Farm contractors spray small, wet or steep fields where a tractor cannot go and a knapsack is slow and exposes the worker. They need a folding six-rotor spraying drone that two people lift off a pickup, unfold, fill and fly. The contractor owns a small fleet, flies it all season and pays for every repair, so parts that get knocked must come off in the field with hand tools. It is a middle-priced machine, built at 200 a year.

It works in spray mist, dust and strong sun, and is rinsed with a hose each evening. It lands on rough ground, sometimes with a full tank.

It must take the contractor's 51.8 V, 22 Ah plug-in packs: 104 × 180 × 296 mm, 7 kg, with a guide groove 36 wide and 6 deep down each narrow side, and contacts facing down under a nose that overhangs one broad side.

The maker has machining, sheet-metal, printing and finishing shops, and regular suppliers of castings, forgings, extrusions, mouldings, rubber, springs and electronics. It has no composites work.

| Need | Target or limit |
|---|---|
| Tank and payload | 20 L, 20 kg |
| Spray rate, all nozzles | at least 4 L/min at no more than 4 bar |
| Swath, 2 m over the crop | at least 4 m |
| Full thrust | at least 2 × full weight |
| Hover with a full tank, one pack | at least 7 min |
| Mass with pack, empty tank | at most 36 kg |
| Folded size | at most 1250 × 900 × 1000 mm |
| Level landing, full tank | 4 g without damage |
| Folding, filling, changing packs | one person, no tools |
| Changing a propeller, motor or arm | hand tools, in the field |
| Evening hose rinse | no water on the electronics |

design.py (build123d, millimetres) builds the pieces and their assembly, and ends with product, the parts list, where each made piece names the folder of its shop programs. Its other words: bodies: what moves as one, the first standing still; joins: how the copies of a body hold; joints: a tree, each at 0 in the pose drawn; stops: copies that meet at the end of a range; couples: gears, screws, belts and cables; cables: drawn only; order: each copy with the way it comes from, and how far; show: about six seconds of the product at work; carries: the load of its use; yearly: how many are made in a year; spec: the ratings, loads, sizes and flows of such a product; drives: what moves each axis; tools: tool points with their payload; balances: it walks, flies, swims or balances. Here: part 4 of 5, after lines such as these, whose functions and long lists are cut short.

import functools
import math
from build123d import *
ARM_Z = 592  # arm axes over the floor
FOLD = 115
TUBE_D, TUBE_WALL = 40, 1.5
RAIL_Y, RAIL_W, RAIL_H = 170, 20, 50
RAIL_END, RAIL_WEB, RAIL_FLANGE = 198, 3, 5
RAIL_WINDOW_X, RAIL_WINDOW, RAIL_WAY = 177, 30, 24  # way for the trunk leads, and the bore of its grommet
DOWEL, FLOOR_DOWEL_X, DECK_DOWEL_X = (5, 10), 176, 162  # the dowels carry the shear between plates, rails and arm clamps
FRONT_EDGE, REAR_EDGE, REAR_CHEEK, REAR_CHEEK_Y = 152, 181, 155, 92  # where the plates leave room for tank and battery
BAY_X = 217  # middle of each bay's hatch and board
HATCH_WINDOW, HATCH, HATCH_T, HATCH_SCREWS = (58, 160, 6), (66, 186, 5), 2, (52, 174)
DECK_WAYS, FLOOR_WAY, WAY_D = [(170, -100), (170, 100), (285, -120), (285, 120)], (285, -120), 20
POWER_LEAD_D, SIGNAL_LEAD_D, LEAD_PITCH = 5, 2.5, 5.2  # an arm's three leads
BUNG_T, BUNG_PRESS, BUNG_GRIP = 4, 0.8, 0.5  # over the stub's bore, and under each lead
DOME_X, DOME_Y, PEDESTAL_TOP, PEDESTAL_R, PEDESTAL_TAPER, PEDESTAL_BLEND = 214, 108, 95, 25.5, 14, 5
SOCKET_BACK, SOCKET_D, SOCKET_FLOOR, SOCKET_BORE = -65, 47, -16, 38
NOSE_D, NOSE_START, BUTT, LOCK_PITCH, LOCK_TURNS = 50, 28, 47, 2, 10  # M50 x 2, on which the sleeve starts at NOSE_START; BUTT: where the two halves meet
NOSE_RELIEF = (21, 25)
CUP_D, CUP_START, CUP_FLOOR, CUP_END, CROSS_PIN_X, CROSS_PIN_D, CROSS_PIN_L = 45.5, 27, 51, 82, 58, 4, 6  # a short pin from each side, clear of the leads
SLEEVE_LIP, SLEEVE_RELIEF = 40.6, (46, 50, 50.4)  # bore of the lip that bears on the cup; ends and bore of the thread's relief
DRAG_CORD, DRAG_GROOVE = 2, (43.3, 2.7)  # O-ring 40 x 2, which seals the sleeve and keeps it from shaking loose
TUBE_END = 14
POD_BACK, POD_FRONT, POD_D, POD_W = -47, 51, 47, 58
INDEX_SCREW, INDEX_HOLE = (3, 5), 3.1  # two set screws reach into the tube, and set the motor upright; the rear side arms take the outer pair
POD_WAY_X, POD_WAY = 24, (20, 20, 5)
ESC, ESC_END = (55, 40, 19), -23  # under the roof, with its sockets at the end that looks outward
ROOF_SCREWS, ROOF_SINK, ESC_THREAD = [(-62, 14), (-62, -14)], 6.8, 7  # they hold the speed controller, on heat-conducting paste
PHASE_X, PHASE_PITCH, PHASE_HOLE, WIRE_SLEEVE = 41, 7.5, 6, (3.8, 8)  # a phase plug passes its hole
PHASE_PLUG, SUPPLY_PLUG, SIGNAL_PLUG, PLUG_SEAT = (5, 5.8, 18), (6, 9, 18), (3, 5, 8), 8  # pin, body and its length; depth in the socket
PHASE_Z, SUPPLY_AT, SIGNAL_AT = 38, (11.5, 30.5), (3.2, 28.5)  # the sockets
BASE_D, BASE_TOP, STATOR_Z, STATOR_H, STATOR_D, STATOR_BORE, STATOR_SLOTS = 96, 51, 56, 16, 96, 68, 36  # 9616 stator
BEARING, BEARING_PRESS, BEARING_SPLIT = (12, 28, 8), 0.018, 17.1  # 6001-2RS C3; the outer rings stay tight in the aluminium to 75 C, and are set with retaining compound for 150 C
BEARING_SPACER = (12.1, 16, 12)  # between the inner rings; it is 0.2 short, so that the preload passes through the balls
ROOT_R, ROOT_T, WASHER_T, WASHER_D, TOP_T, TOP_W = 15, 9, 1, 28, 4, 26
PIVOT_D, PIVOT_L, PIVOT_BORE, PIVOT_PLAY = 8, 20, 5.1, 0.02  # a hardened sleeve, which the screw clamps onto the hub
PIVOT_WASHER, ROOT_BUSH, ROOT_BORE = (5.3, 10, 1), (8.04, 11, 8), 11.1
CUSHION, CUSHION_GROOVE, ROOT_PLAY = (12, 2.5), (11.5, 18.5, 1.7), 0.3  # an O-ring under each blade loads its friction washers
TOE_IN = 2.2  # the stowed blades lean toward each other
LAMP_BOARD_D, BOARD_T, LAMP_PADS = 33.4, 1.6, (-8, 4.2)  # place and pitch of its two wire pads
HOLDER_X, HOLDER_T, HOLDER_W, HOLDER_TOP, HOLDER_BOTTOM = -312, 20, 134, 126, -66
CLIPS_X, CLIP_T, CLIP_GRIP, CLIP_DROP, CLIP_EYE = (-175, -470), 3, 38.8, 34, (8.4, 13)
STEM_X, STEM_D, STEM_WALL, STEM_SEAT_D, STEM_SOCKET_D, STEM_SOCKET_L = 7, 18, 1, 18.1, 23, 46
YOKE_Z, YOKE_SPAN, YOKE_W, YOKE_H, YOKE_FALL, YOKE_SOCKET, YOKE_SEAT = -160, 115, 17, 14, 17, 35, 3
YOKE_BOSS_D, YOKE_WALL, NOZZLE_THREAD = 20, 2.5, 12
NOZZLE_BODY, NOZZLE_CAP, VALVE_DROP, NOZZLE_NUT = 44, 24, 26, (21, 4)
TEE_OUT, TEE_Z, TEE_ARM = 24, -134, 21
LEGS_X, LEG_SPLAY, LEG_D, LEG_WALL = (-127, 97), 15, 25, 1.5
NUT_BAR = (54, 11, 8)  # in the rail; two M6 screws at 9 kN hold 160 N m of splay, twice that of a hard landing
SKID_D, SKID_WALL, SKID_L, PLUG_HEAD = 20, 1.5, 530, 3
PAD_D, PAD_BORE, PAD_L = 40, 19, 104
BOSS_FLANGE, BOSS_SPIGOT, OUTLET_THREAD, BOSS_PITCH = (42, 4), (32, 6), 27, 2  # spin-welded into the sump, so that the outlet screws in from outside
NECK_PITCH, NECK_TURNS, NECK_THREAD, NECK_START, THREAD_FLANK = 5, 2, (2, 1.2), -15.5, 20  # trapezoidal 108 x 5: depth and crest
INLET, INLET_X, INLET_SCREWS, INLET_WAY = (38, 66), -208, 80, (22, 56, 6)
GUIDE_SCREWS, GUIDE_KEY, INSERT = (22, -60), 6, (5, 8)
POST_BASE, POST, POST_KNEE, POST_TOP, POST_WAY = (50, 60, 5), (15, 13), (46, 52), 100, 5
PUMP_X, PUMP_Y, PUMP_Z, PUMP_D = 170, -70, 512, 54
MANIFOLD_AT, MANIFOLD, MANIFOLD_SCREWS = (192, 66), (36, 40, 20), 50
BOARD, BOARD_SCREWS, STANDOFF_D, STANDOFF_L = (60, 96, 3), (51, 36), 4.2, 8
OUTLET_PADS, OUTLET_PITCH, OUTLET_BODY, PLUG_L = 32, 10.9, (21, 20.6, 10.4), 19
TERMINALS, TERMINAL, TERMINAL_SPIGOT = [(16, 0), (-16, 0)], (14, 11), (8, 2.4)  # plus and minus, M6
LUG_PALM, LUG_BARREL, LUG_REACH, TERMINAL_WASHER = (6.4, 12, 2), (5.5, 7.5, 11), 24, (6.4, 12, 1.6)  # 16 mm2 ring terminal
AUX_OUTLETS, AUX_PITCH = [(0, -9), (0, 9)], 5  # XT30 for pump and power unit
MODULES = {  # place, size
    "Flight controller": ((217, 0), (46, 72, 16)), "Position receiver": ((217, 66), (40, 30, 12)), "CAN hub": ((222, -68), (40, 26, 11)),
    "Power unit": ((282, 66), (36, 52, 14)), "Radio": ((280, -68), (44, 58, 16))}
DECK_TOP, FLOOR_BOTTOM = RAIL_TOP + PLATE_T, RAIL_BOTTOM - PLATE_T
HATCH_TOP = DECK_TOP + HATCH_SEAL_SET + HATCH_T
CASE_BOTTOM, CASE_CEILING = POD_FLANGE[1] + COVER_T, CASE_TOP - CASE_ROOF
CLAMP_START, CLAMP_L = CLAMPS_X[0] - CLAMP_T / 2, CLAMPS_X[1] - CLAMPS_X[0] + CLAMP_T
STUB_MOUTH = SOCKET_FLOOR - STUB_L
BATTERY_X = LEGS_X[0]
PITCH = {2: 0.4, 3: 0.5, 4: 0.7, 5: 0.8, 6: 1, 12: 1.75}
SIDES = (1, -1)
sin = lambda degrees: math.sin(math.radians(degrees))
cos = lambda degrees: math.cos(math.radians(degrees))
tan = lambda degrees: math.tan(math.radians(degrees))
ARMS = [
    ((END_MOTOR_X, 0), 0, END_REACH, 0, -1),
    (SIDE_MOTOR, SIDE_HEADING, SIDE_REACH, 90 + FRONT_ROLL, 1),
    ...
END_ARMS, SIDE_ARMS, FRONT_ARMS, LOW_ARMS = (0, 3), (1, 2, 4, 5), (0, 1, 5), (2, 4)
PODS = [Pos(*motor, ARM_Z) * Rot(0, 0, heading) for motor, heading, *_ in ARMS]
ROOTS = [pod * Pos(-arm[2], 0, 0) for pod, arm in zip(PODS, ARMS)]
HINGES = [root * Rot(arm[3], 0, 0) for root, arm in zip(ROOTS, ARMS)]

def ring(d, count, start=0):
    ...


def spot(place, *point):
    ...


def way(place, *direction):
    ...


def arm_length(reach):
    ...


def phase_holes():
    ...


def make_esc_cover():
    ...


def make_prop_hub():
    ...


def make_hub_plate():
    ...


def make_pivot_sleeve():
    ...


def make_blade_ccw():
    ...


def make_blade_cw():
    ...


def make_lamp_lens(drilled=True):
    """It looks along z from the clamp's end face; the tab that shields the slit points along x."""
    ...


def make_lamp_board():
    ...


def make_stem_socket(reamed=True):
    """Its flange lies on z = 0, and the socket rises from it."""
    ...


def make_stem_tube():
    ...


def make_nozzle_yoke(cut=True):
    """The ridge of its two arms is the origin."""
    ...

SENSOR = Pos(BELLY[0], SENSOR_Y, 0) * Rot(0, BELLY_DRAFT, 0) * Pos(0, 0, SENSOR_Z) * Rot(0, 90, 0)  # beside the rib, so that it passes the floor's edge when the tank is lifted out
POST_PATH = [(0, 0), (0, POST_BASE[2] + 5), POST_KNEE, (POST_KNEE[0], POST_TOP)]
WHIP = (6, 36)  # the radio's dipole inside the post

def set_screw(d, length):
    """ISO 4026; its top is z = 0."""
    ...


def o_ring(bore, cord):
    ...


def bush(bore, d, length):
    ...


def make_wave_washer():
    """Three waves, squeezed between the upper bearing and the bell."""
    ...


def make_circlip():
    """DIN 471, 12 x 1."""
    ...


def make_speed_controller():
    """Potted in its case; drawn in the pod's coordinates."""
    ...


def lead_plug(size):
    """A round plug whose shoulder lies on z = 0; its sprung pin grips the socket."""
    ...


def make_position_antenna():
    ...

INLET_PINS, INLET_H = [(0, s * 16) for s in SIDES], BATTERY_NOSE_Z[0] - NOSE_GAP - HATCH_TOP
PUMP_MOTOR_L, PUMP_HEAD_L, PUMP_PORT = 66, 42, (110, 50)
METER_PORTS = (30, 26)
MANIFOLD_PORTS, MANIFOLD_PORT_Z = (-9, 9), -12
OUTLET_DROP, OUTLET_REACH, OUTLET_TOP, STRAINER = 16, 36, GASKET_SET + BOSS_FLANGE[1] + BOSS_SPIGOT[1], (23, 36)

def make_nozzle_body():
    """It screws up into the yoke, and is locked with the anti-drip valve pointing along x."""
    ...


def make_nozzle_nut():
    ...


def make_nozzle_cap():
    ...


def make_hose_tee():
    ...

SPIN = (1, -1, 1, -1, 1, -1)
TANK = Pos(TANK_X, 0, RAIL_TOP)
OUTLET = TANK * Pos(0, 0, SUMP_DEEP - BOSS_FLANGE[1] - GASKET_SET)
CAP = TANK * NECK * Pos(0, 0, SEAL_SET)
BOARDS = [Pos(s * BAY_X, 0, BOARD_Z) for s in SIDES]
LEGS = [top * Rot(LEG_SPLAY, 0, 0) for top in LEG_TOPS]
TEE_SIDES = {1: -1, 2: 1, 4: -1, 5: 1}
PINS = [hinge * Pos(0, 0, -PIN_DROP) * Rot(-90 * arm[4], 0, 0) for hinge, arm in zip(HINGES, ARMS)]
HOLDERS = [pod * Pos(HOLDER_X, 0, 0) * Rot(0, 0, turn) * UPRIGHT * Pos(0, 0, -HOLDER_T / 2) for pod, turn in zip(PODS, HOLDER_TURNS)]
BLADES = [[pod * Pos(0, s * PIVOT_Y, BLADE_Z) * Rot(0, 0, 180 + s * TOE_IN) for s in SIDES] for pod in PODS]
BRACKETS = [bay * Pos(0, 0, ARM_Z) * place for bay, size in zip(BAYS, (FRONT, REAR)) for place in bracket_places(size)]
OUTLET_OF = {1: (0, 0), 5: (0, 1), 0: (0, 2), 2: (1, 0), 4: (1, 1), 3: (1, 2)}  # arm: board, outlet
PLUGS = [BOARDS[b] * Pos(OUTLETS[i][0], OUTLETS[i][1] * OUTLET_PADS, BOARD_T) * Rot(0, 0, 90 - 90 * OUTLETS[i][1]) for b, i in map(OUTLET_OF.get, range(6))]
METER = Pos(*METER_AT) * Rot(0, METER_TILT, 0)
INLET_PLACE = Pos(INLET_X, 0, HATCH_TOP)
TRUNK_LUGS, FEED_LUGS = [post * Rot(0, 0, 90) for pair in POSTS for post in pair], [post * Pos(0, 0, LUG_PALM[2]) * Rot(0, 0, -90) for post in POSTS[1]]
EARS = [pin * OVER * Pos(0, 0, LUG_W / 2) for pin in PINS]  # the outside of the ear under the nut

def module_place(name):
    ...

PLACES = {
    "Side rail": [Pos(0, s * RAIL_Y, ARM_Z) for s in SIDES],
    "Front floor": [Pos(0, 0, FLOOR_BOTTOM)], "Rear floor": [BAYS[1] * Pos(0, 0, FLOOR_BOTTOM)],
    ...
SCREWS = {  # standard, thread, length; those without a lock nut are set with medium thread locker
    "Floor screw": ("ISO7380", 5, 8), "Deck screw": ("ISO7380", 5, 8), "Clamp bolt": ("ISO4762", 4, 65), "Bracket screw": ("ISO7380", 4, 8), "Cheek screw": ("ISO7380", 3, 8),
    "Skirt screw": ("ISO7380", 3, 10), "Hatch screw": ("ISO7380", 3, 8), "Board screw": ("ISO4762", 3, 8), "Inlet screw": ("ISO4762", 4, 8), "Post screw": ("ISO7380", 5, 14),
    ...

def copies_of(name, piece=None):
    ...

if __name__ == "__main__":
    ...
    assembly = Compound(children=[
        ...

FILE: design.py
        *copies_of("Prop hub", make_prop_hub()),  # Prop hub
        *copies_of("Pod screw"),  # Pod screw
        *copies_of("Index screw", set_screw(*INDEX_SCREW)),  # Index screw
        *copies_of("ESC cover", make_esc_cover()),  # ESC cover
        *copies_of("Speed controller", make_speed_controller()),  # Speed controller
        *copies_of("Phase plug", lead_plug(PHASE_PLUG)),  # Phase plug
        *copies_of("Supply plug", lead_plug(SUPPLY_PLUG)),  # Supply plug
        *copies_of("Signal plug", lead_plug(SIGNAL_PLUG)),  # Signal plug
        *copies_of("Housing screw"),  # Housing screw
        *copies_of("Cover screw"),  # Cover screw
        *copies_of("Roof screw"),  # Roof screw
        *copies_of("Motor screw"),  # Motor screw
        *copies_of("Bearing outer ring", bush(BEARING_SPLIT + 0.1, *BEARING[1:])),  # Bearing outer ring
        *copies_of("Bearing inner ring", bush(BEARING[0], BEARING_SPLIT, BEARING[2])),  # Bearing inner ring
        *copies_of("Circlip", make_circlip()),  # Circlip
        *copies_of("Wave washer", make_wave_washer()),  # Wave washer
        *copies_of("Bearing spacer", bush(*BEARING_SPACER)),  # Bearing spacer
        *copies_of("Hub screw"),  # Hub screw
        *copies_of("Hub plate", make_hub_plate()),  # Hub plate
        *copies_of("Blade pivot"),  # Blade pivot
        *copies_of("Pivot sleeve", make_pivot_sleeve()),  # Pivot sleeve
        *copies_of("Pivot washer", bush(*PIVOT_WASHER)),  # Pivot washer
        *copies_of("Root bush", bush(*ROOT_BUSH)),  # Root bush
        *copies_of("Lower washer", bush(PIVOT_D + 0.2, WASHER_D, WASHER_T)),  # Lower washer
        *copies_of("Upper washer", bush(PIVOT_D + 0.2, WASHER_D, WASHER_T)),  # Upper washer
        *copies_of("Blade O-ring", o_ring(*CUSHION)),  # Blade O-ring
        *copies_of("Blade CCW", make_blade_ccw()),  # Blade CCW
        *copies_of("Blade CW", make_blade_cw()),  # Blade CW
        *copies_of("Lamp lens", make_lamp_lens()),  # Lamp lens
        *copies_of("Lamp board", make_lamp_board()),  # Lamp board
        *copies_of("Lamp screw"),  # Lamp screw
        *copies_of("Stem socket", make_stem_socket()),  # Stem socket
        *copies_of("Stem screw"),  # Stem screw
        *copies_of("Stem tube", make_stem_tube()),  # Stem tube
        *copies_of("Nozzle yoke", make_nozzle_yoke()),  # Nozzle yoke
        *copies_of("Nozzle body", make_nozzle_body()),  # Nozzle body
        *copies_of("Nozzle nut", make_nozzle_nut()),  # Nozzle nut
        *copies_of("Nozzle cap", make_nozzle_cap()),  # Nozzle cap
        *copies_of("Hose tee", make_hose_tee()),  # Hose tee
        *copies_of("Position antenna", make_position_antenna()),  # Position antenna
    ])


# ---------------------------------------------------------------- the product
def names(piece, arm=None):
    """The copies of a piece: all of them, or those of one arm."""
    every = [f"{piece}-{k + 1}" for k in range(len(PLACES[piece]))]
    if arm is None:
        return every
    arms = {"Short arm": END_ARMS, "Blade CCW": (0, 2, 4), "Blade CW": (1, 3, 5), **dict.fromkeys(SPRAY_PIECES, SIDE_ARMS)}.get(piece, tuple(range(6)))
    count = len(every) // len(arms)
    return every[arms.index(arm) * count:][:count] if arm in arms else []


def of_arm(arm, *pieces):
    return [copy for piece in pieces for copy in names(piece, arm)]


def pairs(first, second, how):
    """Joins each copy of the first piece to the copy of the second that it belongs to."""
    hosts = names(second) if isinstance(second, str) else second
    return [[copy, hosts[k * len(hosts) // len(PLACES[first])], how] for k, copy in enumerate(names(first))]


def put(piece, which=None, local=(0, 0, 1), travel=40, **more):
    """Steps that bring copies in along one of their own axes; which is an arm, or a slice of the copies."""
    steps = {}
    for copy in names(piece)[which] if isinstance(which, slice) else names(piece, which):
        steps.setdefault(way(PLACES[piece][int(copy.rpartition("-")[2]) - 1], *local), []).append(copy)
    return [{"put": copies, "from": list(direction), "travel": travel, **more} for direction, copies in steps.items()]


def group(name, steps, direction, travel):
    return [{"group": name, "steps": steps}, {"put": ["@" + name], "from": list(direction), "travel": travel}]


def made(material, finish, folder=None, **more):
    return {"folder": folder, "material": material, "finish": finish, **more}


def bought(name, material, finish, grams, **more):
    return {"bought": name, "material": material, "finish": finish, "grams": grams, **more}


def thread(male, d, pitch, start, end):
    return {"male": male, "d": d, "pitch": pitch, "from": list(start), "to": list(end)}


SPRAY_PIECES = ("Long arm", "Hose clip", "Stem socket", "Stem screw", "Stem tube", "Nozzle yoke", "Nozzle body", "Nozzle nut", "Nozzle cap", "Hose tee")
ARM_PIECES = ("Hinge tongue", "Hinge bush", "Cross pin", "Short arm", "Pod clamp", "Pod screw", "ESC cover", "ESC housing", "Speed controller", "Housing screw", "Cover screw", "Motor screw", "Wire sleeve",
              "Motor base", "Stator", "Bearing outer ring", "Lamp lens", "Lamp board", "Lamp screw", "Roof screw", "Way bush", "Index screw", "Phase plug", "Supply plug", "Signal plug", *SPRAY_PIECES)
ROTOR_PIECES = ("Magnet ring", "Bell cap", "Motor shaft", "Bearing inner ring", "Circlip", "Prop hub", "Hub screw", "Hub plate", "Blade pivot", "Lower washer", "Upper washer", "Blade O-ring",
                "Wave washer", "Bearing spacer", "Pivot sleeve", "Pivot washer")
ARM_NAMES = ("front", "front left", "rear left", "rear", "rear right", "front right")
BLADE_COPIES = [of_arm(k, "Blade CCW", "Blade CW") for k in range(6)]
ARM_TUBES = [of_arm(k, "Short arm", "Long arm")[0] for k in range(6)]
ALU, BLACK, SILVER, NYLON = "aluminium 6061-T6", "black anodised", "aluminium", "PA6-GF30"
MOTOR_KIT, PACK, PUMP_UNIT = "frameless outrunner motor kit 9616, 36 slots, 42 poles, 110 KV, 14S, 100 A", "lithium battery 14S 51.8 V 22 Ah hard-cased plug-in pack with BMS protection and thermistor", "brushless pump motor 44-60 V 150 W with driver and 8 L/min diaphragm head, barbs with lock nuts"
NOZZLE_UNIT = "spray nozzle with anti-drip valve, 100-mesh tip strainer and flat fan tip 110-015, 8 mm push-in, M12 with lock nut"
OUTLET_UNIT = "screw-in tank outlet M27 with 50-mesh suction strainer and swivelling 12 mm push-in elbow"
SOCKET_UNIT = "sealed anti-spark blind-mate connector 60 V, 250 A and 550 A peak, with two floating 10 mm pins and a data plug"
BLACK_SCREWS = ("Pod screw", "Lamp screw", "Stem screw", "Skirt screw", "Cheek screw", "Leg plate screw", "Leg head screw")  # class 10.9 or 12.9
SHOULDER_THREAD = [thread(True, 5, PITCH[5], (0, 0, -2.4), (0, 0, -9.5))]

PIECES = {
    "Side rail": made(ALU, SILVER), **{name: made(ALU, BLACK) for name in ("Front floor", "Rear floor", "Front deck", "Rear deck", "Controller plate", "Inlet plate", "Hinge tongue",
                                                                            "Leg plate", "Leg tube", "Skid tee", "Skid tube", "Stem tube", "Battery ledge", "Tank keeper")},
    **{name: made(ALU, SILVER) for name in ("Pod clamp", "ESC cover", "ESC housing", "Motor base", "Bell cap", "Prop hub", "Hub plate", "Leg socket", "Arm clamp", "Crush tube")},
    "Hinge socket": made(ALU, BLACK, threads=[thread(True, NOSE_D, LOCK_PITCH, (NOSE_RELIEF[1], 0, 0), (BUTT, 0, 0))]),
    "Lock sleeve": made(ALU, BLACK, threads=[thread(False, NOSE_D, LOCK_PITCH, (0, 0, NOSE_START), (0, 0, SLEEVE_RELIEF[0]))]),
    **{name: made("aluminium 7075-T6", BLACK) for name in ("Long arm", "Short arm", "Stub tube")},
    "Arm grommet": made("rubber EPDM", "black rubber"), "Canopy bracket": made("aluminium 5052-H32", SILVER), "Cross member": made("aluminium 5052-H32", SILVER),
    "Front canopy": made("ASA", "#f5bd14 plastic"), "Rear canopy": made("ASA", "#f5bd14 plastic"), "Antenna dome": made("ASA", "#f5bd14 plastic"),
    "Sleeve ring": made("acetal (POM)", "black plastic"), "Hose clip": made("TPU", "black plastic"),
    "Blade holder": made("foam", "black foam"), "Skid pad": made("foam", "black foam"),
    "Motor shaft": made("stainless steel 420", "stainless steel"),
    "Blade CCW": made("PPS-GF40", "#45464b plastic"), "Blade CW": made("PPS-GF40", "#45464b plastic"),
    "Lamp lens": made("PC", "#00ff80 clear plastic"), "Lamp board": made("FR4", "white"), "Power board": made("FR4", "green"),
    "Stem socket": made(NYLON, "black plastic"), "Nozzle yoke": made(NYLON, "black plastic"),
    "Tank": made("HDPE", "#e9e6f0 plastic"), "Tank cap": made("PP", "#1e8fe0 plastic"),
    "Cap seal": made("rubber EPDM", "black rubber"), "Antenna post": made("PA12", "white plastic"),
    "Nut bar": made("aluminium 7075-T6", SILVER), "Pivot sleeve": made("stainless steel 420", "stainless steel"), "Hatch seal": made("rubber EPDM", "black rubber"),
    "Battery guide": made("PA12", "#9a9da3 plastic"), **{name: made("aluminium 5052-H32", BLACK) for name in ("Front bulkhead", "Rear bulkhead", "Bay wall")},
    "Stub bung": made("rubber EPDM", "black rubber"),
    **{name: {"bought": f"{standard} M{d}x{length}", "finish": "blackened steel" if name in BLACK_SCREWS else "stainless steel"} for name, (standard, d, length) in SCREWS.items()},
    "Clamp nut": {"bought": "ISO10511 M4"}, "Socket nut": {"bought": "ISO7040 M5"}, "Hinge nut": {"bought": "ISO7040 M5"},
    **{name: {"bought": "ISO2338 {}x{}".format(*DOWEL)} for name in ("Rail dowel", "Clamp dowel")}, "Index screw": {"bought": "ISO4026 M{}x{}".format(*INDEX_SCREW), "finish": "blackened steel"},
    "Pivot washer": {"bought": "ISO7089 M5"}, "Terminal washer": {"bought": "ISO7089 M6"}, "Guide insert": {"bought": f"INSERT M4x{INSERT[1]}"},
    "Cross pin": bought("slotted spring pin ISO 8752 4 x 6, stainless A2", "stainless spring steel 301", "stainless steel", 0.35),
    "Leg pin": bought("slotted spring pin ISO 8752 4 x 28, stainless A2", "stainless spring steel 301", "stainless steel", 1.7),
    **{name: bought(f"silicone rubber cable sleeve grommet {hole} x 3.8 x 8", "silicone", "black rubber", 0.1) for name, hole in (("Wire sleeve", PHASE_HOLE), ("Coax sleeve", POST_WAY))},
    "Blade O-ring": {"bought": "ORING {}x{}".format(*CUSHION)}, "Sleeve O-ring": {"bought": f"ORING {TUBE_D}x{DRAG_CORD}"},
    **{name: {"bought": "CLINCH M4"} for name in ("Clinch nut", "Bracket nut", "Inlet nut", "Member nut")}, **{name: {"bought": "CLINCH M3"} for name in ("Cheek nut", "Hatch nut")}, "Standoff": {"bought": f"STANDOFF M3x{STANDOFF_L}"},
    "Bearing outer ring": {"bought": "BEARING 6001"}, "Bearing inner ring": {"bought": "BEARING 6001"},
    "Hinge pin": bought("shoulder screw 6 x 40, M5, ISO 7379, 12.9", "alloy steel 12.9", "zinc steel", 12.6, threads=SHOULDER_THREAD),
    "Hinge bush": bought("dry-running graphite bronze bush 6 x 10 x 6", "graphite bronze", "bronze", 2),
    "Friction washer": bought("phenolic fabric friction washer 6.2 x 23 x 1, ground within 0.02", "phenolic fabric laminate", "dark brown plastic", 0.5),
    "Seat washer": bought("hardened flat washer 6.4 x 14 x 2", "stainless steel 420", "stainless steel", 1.9),
    "Disc spring": bought("disc spring DIN 2093 A, 12.5 x 6.2 x 0.7, 660 N, stainless", "stainless spring steel 301", "stainless steel", 0.51),
    "Way bush": bought("push-in nylon cable bush for a 24 mm hole, 24 x 21 x 5", "PA6", "black plastic", 0.8),
    "Root bush": bought("solid bronze bush 8 x 11 x 8", "bronze CuSn8", "bronze", 3.1),
    "Wave washer": bought("wave spring washer 12 x 17 x 0.2, for 12 mm shaft, 25 N", "stainless spring steel 301", "stainless steel", 0.2, flexible=True),
    "Post sleeve": bought("aluminium spacer sleeve 5.3 x 8 x 5", "aluminium", SILVER, 0.4), "Bearing spacer": bought("aluminium spacer sleeve 12.1 x 16 x 12", "aluminium", SILVER, 2.8),
    "Window cover": bought("self-adhesive sealing disc 36 mm", "PET", "grey plastic", 0.3), "Hood seal": bought("self-adhesive sponge rubber strip 4.5 x 3.5", "foam", "black foam", 1),
    "Hinge washer": bought("thick washer DIN 7349 M5, 5.3 x 15 x 2", "stainless steel 304", "stainless steel", 2.4),
    "Outlet seal": bought("flat rubber gasket 27 x 36 x 2", "rubber EPDM", "black rubber", 1.1),
    "Rail grommet": bought("rubber grommet for a 30 mm hole, 30 x 24, 3 mm panel", "rubber", "black rubber", 3, flexible=True),
    "Circlip": bought("shaft circlip DIN 471 12 x 1, groove 11.5 x 1.1, stainless", "stainless spring steel 301", "stainless steel", 0.5, flexible=True),
    "Lower washer": bought("nylon friction washer 8.2 x 28 x 1", "PA6", "black plastic", 0.7), "Upper washer": bought("nylon friction washer 8.2 x 28 x 1", "PA6", "black plastic", 0.7),
    "Skirt spacer": bought("rubber sealing washer 3 x 8 x 3", "rubber EPDM", "black rubber", 0.1),
    "Canopy washer": bought("rubber sealing washer 3 x 7 x 1", "rubber EPDM", "black rubber", 0.04),
    "Cable grommet": bought("rubber grommet for a 20 mm hole, 20 x 15, 2.5 mm panel", "rubber", "black rubber", 2, flexible=True),
    "Skid plug": bought("tube end plug or cap, plug for tube dia. 20 x 1-2", "TPE", "black plastic", 1.5),
    "Stator": bought(MOTOR_KIT, "copper on silicon steel", "copper", 400), "Magnet ring": bought(MOTOR_KIT, "steel and neodymium", "black paint", 175),
    "Speed controller": bought("brushless motor speed controller 12-14S 60 V 120 A, potted, with sealed sockets, 12 V lamp output and settable speed limit", "epoxy", "black plastic", 95,
                               threads=[thread(False, 3, PITCH[3], (*p, CASE_CEILING), (*p, CASE_CEILING - ESC_THREAD)) for p in ROOF_SCREWS]),
    "Phase plug": bought("sleeved bullet cable plug 5 mm, 120 A", "brass", "black plastic", 2.5),
    "Supply plug": bought("XT150 single-pole cable plug 6 mm, keyed for its pole, 150 A", "nylon and brass", "red plastic", 4),
    "Signal plug": bought("sealed keyed cable plug, 3 pins, 5 mm", "nylon and brass", "black plastic", 0.4),
    "Flight controller": bought("flight controller 5 V with gyros, accelerometers and barometer", "aluminium", "dark grey paint", 90),
    "Position receiver": bought("dual-antenna RTK position receiver 5 V", "aluminium", "dark grey paint", 30), "CAN hub": bought("CAN and sensor hub 5 V", "ABS", "black plastic", 20),
    "Power unit": bought("power management unit, 60 V in, 5 V 3 A and 12 V 3 A out", "aluminium", "dark grey paint", 45),
    "Radio": bought("radio air unit 12 V 6 W with fan", "aluminium", "dark grey paint", 70),
    "Position antenna": bought("helical GNSS antenna, SMA", "ABS", "black plastic", 18), "Radio antenna": bought("sleeve dipole antenna 2.4 GHz", "ABS", "white plastic", 3),
    "Motor outlet": bought("XT90PW board connector, 30 A steady and 90 A for seconds", "nylon and brass", "yellow plastic", 9),
    "Motor plug": bought("XT90 cable plug, 40 A steady and 90 A for seconds", "nylon and brass", "yellow plastic", 8), "Aux cap": bought("XT30 blanking cap", "silicone", "black rubber", 0.3),
    "Board terminal": bought("solder-in board terminal M6, 250 A", "brass, tinned", "tin", 13, threads=[thread(False, 6, PITCH[6], (0, 0, TERMINAL[1]), (0, 0, 1))]),
    "Cable lug": bought("bare ring terminal 16 mm2, M6", "copper, tinned", "tin", 4.9),
    "Aux outlet": bought("XT30UPB board connector 15 A", "nylon and brass", "yellow plastic", 1), "Aux plug": bought("XT30 cable plug 15 A", "nylon and brass", "yellow plastic", 1),
    "Battery inlet": bought(SOCKET_UNIT, "PA6-GF30 V0", "black plastic", 50), "Inlet contact": bought(SOCKET_UNIT, "brass", "gold", 22), "Contact mount": bought(SOCKET_UNIT, "silicone", "black rubber", 1.5),
    "Battery": bought(PACK, "ABS", "#9a9da3 plastic", 6960), "Battery handle": bought(PACK, "ABS", "dark grey plastic", 40),
    "Pump": bought(PUMP_UNIT, "PA6-GF30", "black plastic", 290), "Pump rotor": bought(PUMP_UNIT, "steel and ferrite", "steel", 110),
    "Flow meter": bought("inline turbine flow meter 5 V, 12 mm hose", "acetal", "black plastic", 30),
    "Manifold": bought("push-in manifold, one 12 mm to four 8 mm", "PBT", "black plastic", 35), "Hose tee": bought("push-in tee 8 mm", "PBT", "black plastic", 10),
    "Sump boss": bought("spin-weld tank fitting, M27 x 2 female", "HDPE", "white plastic", 5, threads=[thread(False, OUTLET_THREAD, BOSS_PITCH, (0, 0, -BOSS_FLANGE[1]), (0, 0, BOSS_SPIGOT[1]))]),
    "Tank outlet": bought(OUTLET_UNIT, "PP", "black plastic", 25, threads=[thread(True, OUTLET_THREAD, BOSS_PITCH, (0, 0, 0), (0, 0, OUTLET_TOP))]),
    "Strainer": bought(OUTLET_UNIT, "PP", "white plastic", 5),
    "Level switch": bought("side-entry level switch in a push-in silicone bung, 16 mm, with plug", "silicone", "white plastic", 12), "Cap vent": bought("push-in breather valve, 10 mm", "silicone", "white plastic", 4),
    "Nozzle body": bought(NOZZLE_UNIT, "acetal", "black plastic", 26, threads=[thread(True, NOZZLE_THREAD, PITCH[12], (0, 0, -7), (0, 0, 17))]),
    "Nozzle nut": bought(NOZZLE_UNIT, "acetal", "black plastic", 1.5, threads=[thread(False, NOZZLE_THREAD, PITCH[12], (0, 0, 0), (0, 0, -NOZZLE_NUT[1]))]),
    "Nozzle cap": bought(NOZZLE_UNIT, "acetal", "#d8201c plastic", 7),
}
for title, entry in PIECES.items():
    if "folder" in entry:
        entry["folder"] = entry["folder"] or title.lower().replace(" ", "_")

FLOORS = ["Front floor-1", "Rear floor-1"]
JOINS = [
    *pairs("Arm clamp", "Stub tube", "glue"), *pairs("Hinge socket", "Stub tube", "glue"), *pairs("Arm grommet", "Stub tube", "press"), *pairs("Stub bung", "Stub tube", "press"),
    *pairs("Clamp dowel", "Arm clamp", "press"), *pairs("Rail dowel", [f"Side rail-{k}" for k in (1, 2, 2, 1) * 2], "press"), *pairs("Member nut", "Cross member", "press"),
    *pairs("Nut bar", "Side rail", "glue"), *pairs("Window cover", "Side rail", "glue"), *pairs("Hood seal", "Front deck", "glue"),
    *pairs("Front bulkhead", "Front floor", "glue"), *pairs("Rear bulkhead", "Rear floor", "glue"), *pairs("Bay wall", FLOORS, "glue"),  # with sealant, which also fills the seams at deck, rails and stubs
    *pairs("Guide insert", "Battery guide", "press"), *pairs("Board terminal", "Power board", "solder"), *pairs("Aux cap", names("Aux outlet")[2:], "press"), ["Sump boss-1", "Tank-1", "weld"],
    *pairs("Crush tube", "Stub tube", "press"), *pairs("Rail grommet", "Side rail", "snap"), *pairs("Bracket nut", FLOORS, "press"), *pairs("Hatch nut", ["Front deck-1", "Rear deck-1"], "press"),
    *pairs("Cheek nut", "Canopy bracket", "press"), *pairs("Inlet nut", "Inlet plate", "press"), *pairs("Leg tube", "Leg socket", "glue"), *pairs("Hinge tongue", ARM_TUBES, "glue"),
    *pairs("Clinch nut", "Front floor", "press"), *pairs("Wire sleeve", "ESC housing", "press"), *pairs("Coax sleeve", "Side rail", "press"),
    *pairs("Standoff", FLOORS, "press"), *pairs("Cable grommet", ["Front deck-1"] * 4 + ["Front floor-1"], "snap"),
    *pairs("Motor outlet", [f"Power board-{OUTLET_OF[k][0] + 1}" for k in range(6)], "solder"), *pairs("Aux outlet", "Power board", "solder"),
    *pairs("Motor plug", "Motor outlet", "press"), *pairs("Aux plug", names("Aux outlet")[:2], "press"),  # held by their sprung contacts, and pulled by hand
    *[[f"{name}-1", "Controller plate-1" if abs(at[0] - BAY_X) < HATCH[0] / 2 else "Front deck-1", "glue"] for name, (at, _) in MODULES.items()],  # on double-sided foam tape, which damps them and peels off
    *pairs("Antenna dome", "Front canopy", "glue"), *pairs("Position antenna", "Front canopy", "glue"), *pairs("Radio antenna", "Antenna post", "glue"),
    *[["Battery-1", guide, "snap"] for guide in names("Battery guide")],  # the pack's two sprung catches, which its buttons draw back, are drawn as fixed barbs
    *[["Tank-1", rail, "rests"] for rail in names("Side rail")],  # with a keeper in the pocket at each end
    ["Level switch-1", "Tank-1", "press"], ["Cap vent-1", "Tank cap-1", "press"], ["Cap seal-1", "Tank cap-1", "press"],
    *pairs("Leg pin", "Leg socket", "press"), *pairs("Skid tee", "Leg tube", "clamp"), *pairs("Skid tee", "Skid tube", "clamp"),
    *pairs("Skid pad", "Skid tube", "press"), *pairs("Skid plug", "Skid tube", "press"),
    *pairs("Hinge bush", "Hinge tongue", "press"), *pairs("Cross pin", "Hinge tongue", "press"), *pairs("Pod clamp", ARM_TUBES, "clamp"), *pairs("Hose clip", "Long arm", "press"),
    *[join for plug in ("Phase plug", "Supply plug", "Signal plug") for join in pairs(plug, "Speed controller", "press")], *pairs("Way bush", "Hinge tongue", "press"),
    *pairs("Root bush", [copy for pair in BLADE_COPIES for copy in pair], "glue"),
    *pairs("Stator", "Motor base", "glue"), *pairs("Bearing outer ring", "Motor base", "press"),
    *pairs("Motor shaft", "Bell cap", "press"), *pairs("Magnet ring", "Bell cap", "glue"), *pairs("Circlip", "Motor shaft", "snap"),
    *pairs("Lamp board", "Lamp lens", "glue"), *pairs("Stem tube", "Stem socket", "glue"), *pairs("Stem tube", "Nozzle yoke", "glue")]

BODIES = {"frame": ["Side rail-1"], "pump rotor": ["Pump rotor-1"], "cap": ["Tank cap-1", "Cap seal-1", "Cap vent-1"]}
JOINTS = [{"name": "pump", "type": "hinge", "on": "frame", "moves": "pump rotor", "at": [PUMP_X + PUMP_MOTOR_L / 2, PUMP_Y, PUMP_Z], "axis": [1, 0, 0]},
          {"name": "filler", "type": "screw", "on": "frame", "moves": "cap", "at": spot(CAP, 0, 0, 0), "axis": way(CAP, 0, 0, 1), "pitch": NECK_PITCH, "range": [0, 1440], "comes_out": True}]
STOPS, COUPLES, DRIVES = [], [], [{"joint": "pump", "by": ["Pump-1", "Pump rotor-1"], "rated": 0.25, "peak": 0.4, "speed": 21000}]
UNLOCKED = 360 * LOCK_TURNS
SPREAD, BLADE_SWING, HOLDER_OFF = 90 + TOE_IN, 187, 150
for k, arm in enumerate(ARM_NAMES):
    BODIES |= {f"{arm} arm": of_arm(k, *ARM_PIECES), f"{arm} sleeve": of_arm(k, "Lock sleeve", "Sleeve O-ring", "Sleeve ring", "Ring screw"), f"{arm} bell": of_arm(k, *ROTOR_PIECES),
               f"{arm} foam": names("Blade holder", k), **{f"{arm} wing {j + 1}": [copy, names("Root bush", k)[j]] for j, copy in enumerate(BLADE_COPIES[k])}}
    first = {f"{ARM_NAMES[under]} {joint}": value for over, under in ((1, 2), (5, 4)) if k == over for joint, value in (("lock.turn", UNLOCKED), ("fold", FOLD))}
    holder_off = {f"{arm} holder.slide": HOLDER_OFF}
    JOINTS += [
        # The sleeve locks the open arm for flight. Unlocked, the arm stays at any angle by the friction of its hinge, and moves with 35 to 70 N at the motor
        {"name": f"{arm} fold", "type": "hinge", "on": "frame", "moves": f"{arm} arm", "at": spot(PINS[k], 0, 0, 0), "axis": way(HINGES[k], 0, 1, 0), "range": [0, FOLD],
         "after": {f"{arm} lock.turn": UNLOCKED, **first}, "holds_by": [names("Friction washer", k)[0], *names("Hinge tongue", k)]},
        # Ten turns take the sleeve off the socket's thread. From there it slides on along the tube, held by its O-ring; that travel is left out
        {"name": f"{arm} lock", "type": "turn-slide", "on": f"{arm} arm", "moves": f"{arm} sleeve", "at": spot(HINGES[k], BUTT, 0, 0), "axis": way(HINGES[k], 1, 0, 0),
         "range": {"slide": [0, LOCK_TURNS * LOCK_PITCH], "turn": [0, UNLOCKED]}, **({"after": holder_off} if k in END_ARMS else {})},
        {"name": f"{arm} holder", "type": "turn-slide", "on": f"{arm} arm", "moves": f"{arm} foam", "at": spot(PODS[k], HOLDER_X, 0, 0), "axis": way(HOLDERS[k], 1, 0, 0),
         "range": {"slide": [0, HOLDER_OFF], "turn": [0, 180]}, "after": holder_off, "loose": True},
        {"name": f"{arm} rotor", "type": "hinge", "on": f"{arm} arm", "moves": f"{arm} bell", "at": spot(PODS[k], 0, 0, STATOR_Z), "axis": [0, 0, SPIN[k]],
         "after": {f"{arm} blade {j}": SPREAD for j in (1, 2)}},
        *[{"name": f"{arm} blade {j + 1}", "type": "hinge", "on": f"{arm} bell", "moves": f"{arm} wing {j + 1}", "at": spot(BLADES[k][j], 0, 0, 0), "axis": [0, 0, -s], "range": [0, BLADE_SWING],
           "holds_by": [names("Lower washer", k)[j], BLADE_COPIES[k][j]]} for j, s in enumerate(SIDES)]]
    COUPLES.append({"follows": f"{arm} lock.slide", "drive": f"{arm} lock.turn", "ratio": LOCK_PITCH / 360, "between": of_arm(k, "Lock sleeve", "Hinge socket")})
    STOPS += [{"joint": f"{arm} fold", "at": end, "between": of_arm(k, "Hinge tongue", "Hinge socket")} for end in (0, FOLD)]
    DRIVES.append({"joint": f"{arm} rotor", "by": of_arm(k, "Stator", "Magnet ring"), "rated": 3.4, "peak": 8, "speed": 27000})


# ---- Order of assembly. Blades are weighed and paired within 0.2 g, and each rotor is balanced on its motor.
# The trunk goes through the rail with its lugs on, each arm's leads get their bung before their plugs and are threaded from the bay outward before its pod is shut, and the hoses go on last; these steps are left out
BACK, OUT = (0, 0, -1), (1, 0, 0)


def motor_steps(k):
    lower, upper = zip(names("Bearing outer ring", k), names("Bearing inner ring", k))
    bell = [*put("Bell cap", k), *put("Motor shaft", k, travel=50), *put("Magnet ring", k, BACK), *put("Wave washer", k, BACK)]
    return [*put("Motor base", k), *put("Stator", k), {"put": list(lower), "from": BACK, "travel": 20}, *put("Bearing spacer", k), {"put": list(upper), "from": [0, 0, 1], "travel": 20},
            *group(f"bell {k + 1}", bell, (0, 0, 1), 50), *put("Circlip", k, BACK, 10), *put("ESC housing", k, BACK), *put("Motor screw", k), *put("Wire sleeve", k, BACK, 30),
            *put("Speed controller", k, BACK), *put("Roof screw", k, travel=12), *[step for plug in ("Phase plug", "Supply plug", "Signal plug") for step in put(plug, k, travel=PLUG_SEAT + 2)],
            *put("ESC cover", k, BACK, 30), *put("Cover screw", k), *put("Pod clamp", k, BACK), *put("Housing screw", k),
            *group(f"lamp {k + 1}", put("Lamp lens", k) + put("Lamp board", k, BACK, 25), way(PODS[k], *OUT), 30), *put("Lamp screw", k, travel=15)]


def arm_steps(k):
    sleeve = [*put("Lock sleeve", k), *put("Sleeve O-ring", k, travel=10), *put("Sleeve ring", k), *put("Ring screw", k, travel=15)]
    steps = [*put("Hinge tongue", k), *put("Hinge bush", k, travel=20), *put("Way bush", k), *put("Short arm", k), *put("Long arm", k), *put("Cross pin", k, travel=10),
             *group(f"sleeve {k + 1}", sleeve, way(PODS[k], *OUT), arm_length(ARMS[k][2]) + 30)]
    for clip, x in list(zip(names("Hose clip", k), CLIPS_X))[::-1]:
        steps.append({"put": [clip], "from": way(PODS[k], *OUT), "travel": TUBE_END - x + 10})
    steps += [*group(f"pod {k + 1}", motor_steps(k), way(PODS[k], *OUT), 110), *put("Index screw", k, travel=10), *put("Pod screw", k, travel=20)]
    discs = [{"put": [disc], "from": way(EARS[k], 0, 0, 1), "travel": 20} for disc in names("Disc spring", k)]
    return [*group(f"arm {k + 1}", steps, way(PODS[k], *OUT), 80), {"put": names("Friction washer", k), "from": way(HINGES[k], *BACK), "travel": 30}, *put("Hinge pin", k, travel=50),
            *put("Seat washer", k, travel=20), *discs, *put("Hinge washer", k, travel=15), *put("Hinge nut", k, travel=15)]


def nozzle_steps(k):
    bodies = [{"put": list(unit), "from": BACK, "travel": 25} for unit in zip(names("Nozzle body", k), names("Nozzle nut", k), names("Nozzle cap", k))]
    return [*put("Stem socket", k), *put("Stem screw", k, travel=15), *put("Stem tube", k, BACK, 50), *put("Nozzle yoke", k, BACK), *bodies, *put("Hose tee", k, (0, TEE_SIDES[k], 0))]


def leg_steps(side):
    steps = []
    for k in (2 * side, 2 * side + 1):
        one, two = slice(k, k + 1), slice(2 * k, 2 * k + 2)
        leg = [*put("Leg socket", one), *put("Leg plate", one), *put("Leg head screw", two), *put("Leg tube", one, BACK), *put("Leg pin", one)]
        steps += [*group(f"leg {k + 1}", leg, BACK, 20), *put("Leg plate screw", two, travel=22)]
    tees, pads = slice(2 * side, 2 * side + 2), names("Skid pad")[3 * side:3 * side + 3]
    skid = [*put("Skid tube", slice(side, side + 1)), {"put": [pads[1]], "from": OUT, "travel": SKID_L * 0.6},
            *[{"put": [tee], "from": [s, 0, 0], "travel": 180} for tee, s in zip(names("Skid tee")[tees], (-1, 1))], *put("Skid plug", tees, travel=15),
            {"put": [pads[0]], "from": [-1, 0, 0], "travel": PAD_L + 10}, {"put": [pads[2]], "from": OUT, "travel": PAD_L + 10}]
    return [*steps, *group(f"skid {side + 1}", skid, way(LEGS[2 * side], *BACK), 30), *put("Tee screw", tees), *put("Ear screw", tees, travel=15)]

def stub_steps(k):
    return group(f"stub {k + 1}", [*put("Stub tube", k), *put("Crush tube", k, BACK, 45), *put("Arm clamp", k, BACK, CLAMP_L + 10)], (0, 0, 1), 60)


def board_steps(b):
    outlets = [{"put": names("Motor outlet", k), "from": [0, 0, 1], "travel": 15} for k in range(6) if OUTLET_OF[k][0] == b]
    return group(f"board {b + 1}", [*put("Power board", slice(b, b + 1)), *outlets, *put("Aux outlet", slice(2 * b, 2 * b + 2)), *put("Board terminal", slice(2 * b, 2 * b + 2))], (0, 0, 1), 50)


def blade_steps(j):
    """One blade of each pair, with its bush."""
    steps = []
    for k, (pair, spin) in enumerate(zip(BLADE_COPIES, SPIN)):
        side = j ^ (spin > 0)
        steps += group(f"blade {k + 1}.{j + 1}", [{"put": [pair[side]]}, {"put": [names("Root bush", k)[side]], "from": [0, 0, 1], "travel": 12}], (0, 0, 1), 40)
    return steps


TANK_STEPS = [*put("Tank"), *put("Sump boss", local=BACK), *put("Outlet seal", local=BACK), {"put": ["Tank outlet-1", "Strainer-1"], "from": BACK, "travel": 55}, *put("Level switch", travel=55)]
ORDER = [
    *put("Front floor"), *put("Side rail"), *[{"put": names("Nut bar")[k::2], "from": [s, 0, 0], "travel": RAIL_END - abs(x) + NUT_BAR[0]} for k, (x, s) in enumerate(zip(LEGS_X, (-1, 1)))],
    *put("Rear floor", local=BACK), *put("Rail dowel", slice(0, 4), travel=12), *put("Floor screw"),
    *group("member", put("Cross member") + put("Member nut", travel=8), BACK, 40), *put("Member screw"), *put("Rail grommet", travel=10), *put("Window cover", travel=5),
    *put("Bracket nut", travel=8), *put("Clinch nut", travel=8), *put("Standoff", local=BACK, travel=12), *put("Front bulkhead", travel=55), *put("Rear bulkhead", travel=55),
    *board_steps(0), *board_steps(1), *put("Board screw"), *put("Motor plug", local=(0, 1, 0), travel=14), *put("Aux plug", travel=12), *put("Aux cap", travel=12),
    *put("Cable lug", slice(0, 4)), *put("Cable lug", slice(4, 6)), *put("Terminal washer", travel=10), *put("Terminal screw", travel=15),
    *[step for k in range(6) for step in stub_steps(k)], *put("Stub bung", local=BACK, travel=BUNG_T + 2),
    *put("Bay wall", local=way(ROOTS[1], *OUT), travel=80), *put("Cable grommet", slice(4, 5), travel=10),
    *[step for k in range(len(BRACKETS)) for step in group(f"bracket {k + 1}", put("Canopy bracket", slice(k, k + 1)) + put("Cheek nut", slice(k, k + 1), travel=8), (0, 0, 1), 30)], *put("Bracket screw"),
    *[step for k, deck in enumerate(("Front deck", "Rear deck")) for step in group(deck.lower(), put(deck) + put("Hatch nut", slice(4 * k, 4 * k + 4), travel=8), (0, 0, 1), 40)],
    *put("Rail dowel", slice(4, 8), travel=12), *put("Clamp dowel", travel=12), *put("Deck screw"), *put("Clamp bolt", travel=70), *put("Clamp nut", travel=15), *put("Cable grommet", slice(0, 4), travel=10),
    *leg_steps(0), *leg_steps(1),
    *put("Arm grommet", travel=70), *put("Hinge socket", local=OUT, travel=55), *put("Socket bolt", travel=60), *put("Socket nut", travel=15),
    *[step for k in range(6) for step in arm_steps(k)],
    *put("Hood seal", travel=10), *put("Hatch seal", travel=10), *put("Controller plate"), *group("rear hatch", put("Inlet plate") + put("Inlet nut", travel=8), (0, 0, 1), 40), *put("Hatch screw"),
    *[step for name in MODULES for step in put(name)],
    {"put": ["Battery inlet-1", *names("Inlet contact"), *names("Contact mount")], "from": [0, 0, 1], "travel": 30}, *put("Inlet screw"),  # it comes with its leads, which are bolted on while the hatch stands open
    {"put": ["Pump-1", "Pump rotor-1"], "from": BACK, "travel": 30}, *put("Pump screw", travel=12), *put("Manifold", local=BACK), *put("Manifold screw"),
    *put("Skirt spacer", travel=10), *group("nose", [*put("Front canopy"), *put("Position antenna"), *put("Antenna dome")], (0, 0, 1), 80), *put("Rear canopy", travel=80),
    *put("Canopy washer", travel=6), *put("Skirt screw", travel=14), *put("Cheek screw", travel=12),
    *[step for k in (0, 1) for step in group(f"guide {k + 1}", put("Battery guide", slice(k, k + 1)) + put("Guide insert", slice(2 * k, 2 * k + 2), travel=10), (0, 0, 1), 110)],
    *put("Battery ledge"), *put("Guide screw", travel=12), *put("Coax sleeve", travel=12), *put("Antenna post"), *put("Post sleeve", travel=8), *put("Post screw", travel=15), *put("Radio antenna"),
    *group("tank", TANK_STEPS, (0, 0, 1), 340),
    *[{"put": [keeper], "path": [[s * 22, 0, 0], [0, 0, -80]]} for keeper, s in zip(names("Tank keeper"), SIDES)], *put("Keeper screw", travel=12),
    {"group": "lid", "steps": [*put("Tank cap"), *put("Cap seal", local=BACK), *put("Cap vent")]},
    {"put": ["@lid"], "from": way(CAP, 0, 0, 1), "travel": 25, "lead": NECK_PITCH, "at": spot(CAP, 0, 0, 0)}, *put("Flow meter", local=BACK),
    *[step for k in SIDE_ARMS for step in nozzle_steps(k)],
    *put("Prop hub"), *put("Hub screw"), *put("Pivot sleeve"), *put("Blade O-ring"), *put("Lower washer"), *blade_steps(0), *blade_steps(1),
    *put("Upper washer"), *put("Hub plate"), *put("Pivot washer", travel=10), *put("Blade pivot"), *put("Blade holder", local=OUT, travel=HOLDER_OFF),
    {"put": ["Battery-1", "Battery handle-1"], "from": [0, 0, 1], "travel": 280}]


# ---- Cables and hoses
def along(body, frame, point, direction=OUT):
    return [body, spot(frame, *point), way(frame, *direction)]


def bent(corners, radius, body="frame", frame=Pos(0, 0, 0)):
    """Straight runs between the corners, joined by bends of that radius."""
    points = [Vector(*c) for c in corners]
    runs = [(b - a).normalized() for a, b in zip(points, points[1:])]
    through = [(points[0], runs[0])]
    for corner, before, after in zip(points[1:], runs, runs[1:]):
        back = radius * tan(before.get_angle(after) / 2)
        through += [stop for stop in ((corner - before * back, before), (corner + after * back, after)) if (stop[0] - through[-1][0]).length > 1.5]
    if (points[-1] - through[-1][0]).length < 1.5:
        through.pop()
    return [along(body, frame, tuple(p), tuple(d)) for p, d in [*through, (points[-1], runs[-1])]]


def cable(d, finish, through):
    return {"d": d, "finish": finish, "through": through}


def back(through):
    return [[body, point, [-v for v in direction]] for body, point, direction in through[::-1]]


WORLD, RED, DARK, GREY, HOSE = Pos(0, 0, 0), "red rubber", "black rubber", "grey rubber", "clear"
LAMP_LEAD_X = POD_WAY_X + POD_WAY[0] / 2 - 2.5
LEAD_RISE = 7  # an arm's three leads pass over the hinge's cross bolts side by side; they share a braided sleeve, which is left out
WAVE_START, WAVE_STEP, WAVE_HIGH, WAVES = 95, 32, 14, 6  # they lie in waves in the tube: 80 mm of slack, of which the fold takes 72; it also lets the motor be lifted to reach their plugs


def arm_lead(k, lane):
    """From the stub's inner mouth through hinge and tube, and round into the speed controller."""
    arm, y, turn, top = f"{ARM_NAMES[k]} arm", lane * LEAD_PITCH, 15.5, SIGNAL_AT[1]
    plug = (ESC_END + SUPPLY_PLUG[2], lane * SUPPLY_AT[0], SUPPLY_AT[1]) if lane else (ESC_END + SIGNAL_PLUG[2], -SIGNAL_AT[0], top)
    slack = [along(arm, HINGES[k], (WAVE_START + n * WAVE_STEP / 2, y, WAVE_HIGH * cos(90 * n)), (cos(70 * sin(90 * n)), 0, -sin(70 * sin(90 * n)))) for n in range(2 * WAVES + 1)]
    return [along("frame", ROOTS[k], (STUB_MOUTH, y, 0)), along("frame", HINGES[k], (SOCKET_BACK - 10, y, LEAD_RISE)), along("frame", HINGES[k], (0, y, LEAD_RISE)),
            along(arm, HINGES[k], (CUP_FLOOR + 4, y, LEAD_RISE / 2)), *slack, along(arm, PODS[k], (POD_BACK, y, top - 2 * turn)), along(arm, PODS[k], (TUBE_END, y, top - 2 * turn)),
            along(arm, PODS[k], (TUBE_END + turn, y, top - turn), (0, 0, 1)), along(arm, PODS[k], (TUBE_END, y, top), (-1, 0, 0)), along(arm, PODS[k], plug, (-1, 0, 0))]


def phase_lead(k, y):
    arm, turn = f"{ARM_NAMES[k]} arm", 11
    return [along(arm, PODS[k], (PHASE_X, y, STATOR_Z - 2), BACK), along(arm, PODS[k], (PHASE_X, y, CASE_CEILING), BACK),
            along(arm, PODS[k], (PHASE_X - turn, y, CASE_CEILING - turn), (-1, 0, 0)), along(arm, PODS[k], (ESC_END + PHASE_PLUG[2], y, PHASE_Z), (-1, 0, 0))]


def lamp_lead(k, pole):
    """With a loop round the housing, which lets it be lifted."""
    (y, z), pad, lane = SIGNAL_AT, pole * LAMP_PADS[1] / 2, 17 + pole
    return bent([(ESC_END + SIGNAL_PLUG[2], y + pole, z), (-8, y + pole, z), (2, lane, z - 3), (PHASE_X + pole, lane, z - 3), (PHASE_X + pole, pad, z), (LAMP_LEAD_X, pad, z),
                 (LAMP_LEAD_X, pad, -LAMP_PADS[0]), (POD_FRONT - BOARD_T, pad, -LAMP_PADS[0])], 4.25, f"{ARM_NAMES[k]} arm", PODS[k])


def power_lead(k, pole):
    x, y, z = spot(PLUGS[k], pole * OUTLET_PITCH / 2, 4 + OUTLET_BODY[1] + PLUG_L, OUTLET_BODY[2] / 2)
    start = [along("frame", WORLD, (x, y, z), (0, math.copysign(1, y), 0))]
    if k in END_ARMS:  # back over its own plug
        u, v, w = spot(ROOTS[k], STUB_MOUTH - 15, pole * LEAD_PITCH, 4)
        start += [along("frame", WORLD, (x, y - 16, z + 16), (0, 0, 1)), along("frame", WORLD, (x, y, z + 32), (0, 1, 0)), along("frame", WORLD, (u, v - 16, w), (0, 1, -0.25))]
    return start + arm_lead(k, pole if k in END_ARMS else -pole)


WINDOW_IN = RAIL_Y - 45


def signal_lead(k):
    (x, y), lane = [a + b for a, b in zip(DECK_WAYS[0], ring(9, 6)[k])], 596 + 3 * (k - 3)
    (fx, _), size = MODULES["Flight controller"]
    port, top = (fx - size[0] / 2, 9 * (k - 2.5), HATCH_TOP + size[2] / 2), HATCH_TOP + size[2] / 2
    mouth, inward = spot(ROOTS[k], STUB_MOUTH, 0, 0), spot(ROOTS[k], STUB_MOUTH - 16, 0, 0)
    rail = [(-RAIL_WINDOW_X, -WINDOW_IN + 10, lane), (-RAIL_WINDOW_X, -RAIL_Y, lane), (RAIL_WINDOW_X, -RAIL_Y, lane), (RAIL_WINDOW_X, -WINDOW_IN, lane)]
    between = {0: [(inward[0], -30, 602), (182, -30, 606)], 1: [(182, 60, 606)], 5: [], 2: [(-190, 60, 606), (-190, -90, 606), *rail],
               3: [(inward[0], -30, 602), (-194, -30, 606), (-194, -90, 606), *rail], 4: [(-RAIL_WINDOW_X, inward[1], lane), *rail[1:]]}[k]
    return bent([port, (x, port[1], top), (x, y, top), (x, y, 600), *between[::-1], inward, mouth], 8.5)[:-1] + arm_lead(k, 0)


def lug_lead(lug, out=0):
    return spot(lug, LUG_REACH + out, 0, LUG_BARREL[1] / 2)


def trunk(pole):
    lane, x = ARM_Z - 4 + 8 * pole, RAIL_WINDOW_X + 6
    ends = [[lug_lead(lug), lug_lead(lug, 18), (s * (x + 8), REAR_CHEEK_Y, lane + 4), (s * x, WINDOW_IN + 5, lane), (s * x, RAIL_Y, lane)] for lug, s in zip(TRUNK_LUGS[pole::2], SIDES)]
    return bent(ends[0] + ends[1][::-1], 24)


def feed(pole):
    """From the inlet to the rear board, round a loop that lets the hatch be lifted and laid aside."""
    top, (x, y, z), turn = spot(INLET_PLACE, *INLET_PINS[pole], 0), lug_lead(FEED_LUGS[pole]), 23
    level, far = top[2] - turn - 0.2, y - 68
    return bent([top, (*top[:2], level), (x - 2 * turn - 2, -52, level), (x - 2 * turn - 2, far, level), (x, far, z), (x, y, z)], turn)


def port(name, side, shift=0):
    """Where a lead meets a module, and a point out from it."""
    (x, y), size = MODULES[name]
    z = module_place(name).position.Z + size[2] / 2
    at = (x + side[0] * size[0] / 2 + shift * abs(side[1]), y + side[1] * size[1] / 2 + shift * abs(side[0]), z)
    return [at, (at[0] + 9 * side[0], at[1] + 9 * side[1], z)]


def radio_coax(side):
    x, y = DECK_WAYS[side > 0]
    start = port("Radio", (0, side), -12)
    over = [(252, start[1][1], 628), (252, y, 628)] if side > 0 else []
    post = [spot(PLACES["Antenna post"][side < 0], 0, *p) for p in (POST_PATH[1], POST_KNEE, (POST_KNEE[0], POST_TOP - WHIP[1] - 1))]
    lane = ARM_Z + 9.5
    return bent([*start, *over, (x, y, 628), (x, y, lane), (RAIL_WINDOW_X, side * WINDOW_IN, lane), (RAIL_WINDOW_X, side * RAIL_Y, lane), (BATTERY_X, side * RAIL_Y, lane), *post], 8)


def dome_coax(side):
    """With a loop that lets the canopy be lifted to reach the plug."""
    start, top, loop = port("Position receiver", (-1, 0), 6 * side), ARM_Z + PEDESTAL_TOP, DOME_X + 48
    x, y = start[1][0], start[1][1] + 14 * side
    return bent([*start, (x, y, 644), (loop, y, 644), (loop, side * DOME_Y, 644), (DOME_X, side * DOME_Y, 644), (DOME_X, side * DOME_Y, top - 8)], 7)


def sensor_lead(lane, tail, low=546):
    x, y = [a + b for a, b in zip(FLOOR_WAY, ring(8, 4)[lane])]
    start = port("CAN hub", (0, -1), 9 * (lane - 1))
    return bent([start[0], (start[0][0], -104, start[0][2]), (x - 18, y + 8, 631), (x, y, 631), (x, y, low), *tail], 9.5)


def data_lead():
    """From the hub through the right rail to the battery's management board."""
    lane = ARM_Z - 2
    rail = [(RAIL_WINDOW_X, 15 - WINDOW_IN, lane), (RAIL_WINDOW_X, -RAIL_Y, lane), (-RAIL_WINDOW_X, -RAIL_Y, lane), (-RAIL_WINDOW_X, -WINDOW_IN, lane)]
    return sensor_lead(3, [(262, -88, 598), (195, -88, 598), *rail, (-194, -96, 604), (-240, -70, 608), (INLET_X, 0, 608), spot(INLET_PLACE, 0, 0, 0)], 598)


def aux_lead(k, pole, tail):
    x, y, z = spot(BOARDS[0], AUX_OUTLETS[k][0] + AUX_PITCH * (0.5 - pole), AUX_OUTLETS[k][1], BOARD_T + 15)
    return bent([(x, y, z), (x, y, 603 + 3 * pole), *[(a + 2.5 * (1 - pole), b, c) for a, b, c in tail]], 8)


def branch_hose(k):
    """From the manifold to the arm, through its clips and down to the tee."""
    arm, left, front = f"{ARM_NAMES[k]} arm", k in (1, 2), k in FRONT_ARMS
    x, s, z = MANIFOLD_AT[0] + MANIFOLD_PORTS[front], 1 if left else -1, FLOOR_BOTTOM + MANIFOLD_PORT_Z
    start = [along("frame", WORLD, (x, MANIFOLD_AT[1] + s * MANIFOLD[1] / 2, z), (0, s, 0))]
    if not left:
        start += [along("frame", WORLD, (159 + 9 * front, y, z - 2), (0, -1, 0)) for y in (-20, -100)]
    if not front:  # behind the rail, past tank and battery
        start += [along("frame", WORLD, (x, s * 150.5, z), (-1, 0, 0)) for x, z in ((124, z), (60, z + 27), (-10, z + 27), (-75, z - 4), (-150, z - 4))]
    hinge = [along("frame", ROOTS[k], (SOCKET_BACK + 10, 0, -46), (1, 0, -0.2)), along(arm, ROOTS[k], (CUP_END - 20, 0, -58))]
    clips = [along(arm, PODS[k], p) for p in ((CLIPS_X[1], 0, -CLIP_DROP), (HOLDER_X, 0, HOLDER_BOTTOM - 7), (CLIPS_X[0], 0, -CLIP_DROP))]
    y = TEE_SIDES[k] * TEE_OUT
    return start + hinge + clips + [along(arm, PODS[k], (-50, y, -58), (1, 0, -0.25)), along(arm, PODS[k], (STEM_X, y, TEE_Z + TEE_ARM), BACK)]


def nozzle_hose(k, s):
    arm, y = f"{ARM_NAMES[k]} arm", TEE_SIDES[k] * TEE_OUT
    return [along(arm, PODS[k], (STEM_X + s * TEE_ARM, y, TEE_Z), (s, 0, 0)), along(arm, PODS[k], (STEM_X + s * 72, y / 2, TEE_Z - 2), (s, -y / 70, -0.1)),
            along(arm, PODS[k], (STEM_X + s * YOKE_SPAN, 0, YOKE_Z - YOKE_FALL + 1), BACK)]


PORT_X = PUMP_X + PUMP_PORT[0]
PUMP_LEAD = [(225, -122, 540), (225, PUMP_Y - PUMP_D / 2 + 2, PUMP_Z + 10)]
LINKS = [("Power unit", (-1, 0), -16, "Flight controller", (1, 0), 22), ("Radio", (-1, 0), 16, "Flight controller", (1, 0), -22),
         ("CAN hub", (0, 1), 0, "Flight controller", (0, -1), 5), ("Position receiver", (0, -1), 0, "Flight controller", (0, 1), 0), ("Power unit", (0, -1), 4, "Radio", (0, 1), 6)]

# Supply rails, and what hangs on them:
#   51.8 V battery (14S, 120 A in a full-load hover, 515 A for seconds): inlet, 6 AWG to the rear power board, 6 AWG trunk in the left rail to the front board.
#     Feed and trunk are bolted lug on lug, so that each board carries its own three motors only (258 A for seconds). The pack's management board reports to the hub.
#     Each of the six speed controllers (20 A in hover, 86 A for seconds, rated 120 A): XT90 outlet, 10 AWG pair through the arm to two plugs; three plugged phase wires from its stator; throttle lead from the flight controller.
#     Pump driver (3 A): fused XT30 outlet, pair through the front floor; speed lead from the hub.
#     Power unit (1.5 A): fused XT30 outlet, pair through the front deck.
#   12 V, 3 A from the power unit: radio with its fan; two coaxial leads to the dipoles in the posts.
#   12 V, 0.1 A from each speed controller: its lamp board.
#   5 V, 3 A from the power unit: flight controller, and through it the hub (flow meter, level switch) and the position receiver (two coaxial leads to the domes).
#   There are no brakes, encoders or stop button: the radio disarms the motors, and pulling the battery isolates the aircraft.
CABLES = [
    *[cable(POWER_LEAD_D, colour, power_lead(k, pole)) for k in range(6) for pole, colour in zip(SIDES, (RED, DARK))],
    *[cable(SIGNAL_LEAD_D, GREY, signal_lead(k)) for k in range(6)],
    *[cable(3.6, DARK, phase_lead(k, y)) for k in range(6) for _, y in phase_holes()],
    *[cable(1.4, colour, lamp_lead(k, pole)) for k in range(6) for pole, colour in zip(SIDES, (RED, DARK))],
    *[cable(7.5, colour, feed(pole)) for pole, colour in enumerate((RED, DARK))], cable(2.5, GREY, data_lead()),
    *[cable(7.5, colour, trunk(pole)) for pole, colour in enumerate((RED, DARK))],
    *[cable(2.2, colour, aux_lead(0, pole, [(250, -62, 604), (FLOOR_WAY[0] - 1, FLOOR_WAY[1] - 3, 600), (FLOOR_WAY[0] - 1, FLOOR_WAY[1] - 3, 543), *PUMP_LEAD])) for pole, colour in enumerate((RED, DARK))],
    *[cable(2.2, colour, aux_lead(1, pole, [(250, 62, 604), (*DECK_WAYS[3], 604), (*DECK_WAYS[3], 626.5), port("Power unit", (0, 1), 3)[0]])) for pole, colour in enumerate((RED, DARK))],
    *[cable(2.5, DARK, [along("frame", WORLD, port(a, out, p)[0], (*out, 0)), along("frame", WORLD, port(b, into, q)[0], (-into[0], -into[1], 0))]) for a, out, p, b, into, q in LINKS],
    *[cable(2, DARK, route(side)) for route in (radio_coax, dome_coax) for side in SIDES],
    cable(3, DARK, sensor_lead(0, [(300, -100, 488), spot(METER, 11, -4, 40), spot(METER, 11, -4, 12)])),
    cable(2.5, GREY, sensor_lead(1, [(218, -122, 540), (218, *PUMP_LEAD[1][1:])])),
    cable(3, RED, sensor_lead(2, [(256, -118, 520), (254, -100, 455), (232, -80, 420), spot(TANK * SENSOR, 0, 0, 50), spot(TANK * SENSOR, 0, 0, 9)])),
    # Hoses: sump, flow meter, pump, manifold, four tees
    cable(12, HOSE, [along("frame", OUTLET, (OUTLET_REACH, 0, -OUTLET_DROP)), along("frame", METER, (-METER_PORTS[0], 0, 0))]),
    cable(12, HOSE, [along("frame", METER, (0, 0, METER_PORTS[1]), (0, 0, 1)), along("frame", WORLD, (312, -150, 462), (-0.45, -0.55, 0.7)),
                     along("frame", WORLD, (PORT_X, PUMP_Y - PUMP_PORT[1], PUMP_Z), (0, 1, 0))]),
    cable(12, HOSE, bent([(PORT_X, PUMP_Y + PUMP_PORT[1], PUMP_Z), (PORT_X, MANIFOLD_AT[1], PUMP_Z - 8), (*MANIFOLD_AT, PUMP_Z - 8), (*MANIFOLD_AT, FLOOR_BOTTOM - MANIFOLD[2])], 38)),
    *[cable(8, HOSE, branch_hose(k)) for k in SIDE_ARMS], *[cable(8, HOSE, nozzle_hose(k, s)) for k in SIDE_ARMS for s in SIDES]]


def arms_to(joint, value, arms=range(len(ARMS))):
    return {f"{ARM_NAMES[k]} {joint}": value for k in arms}
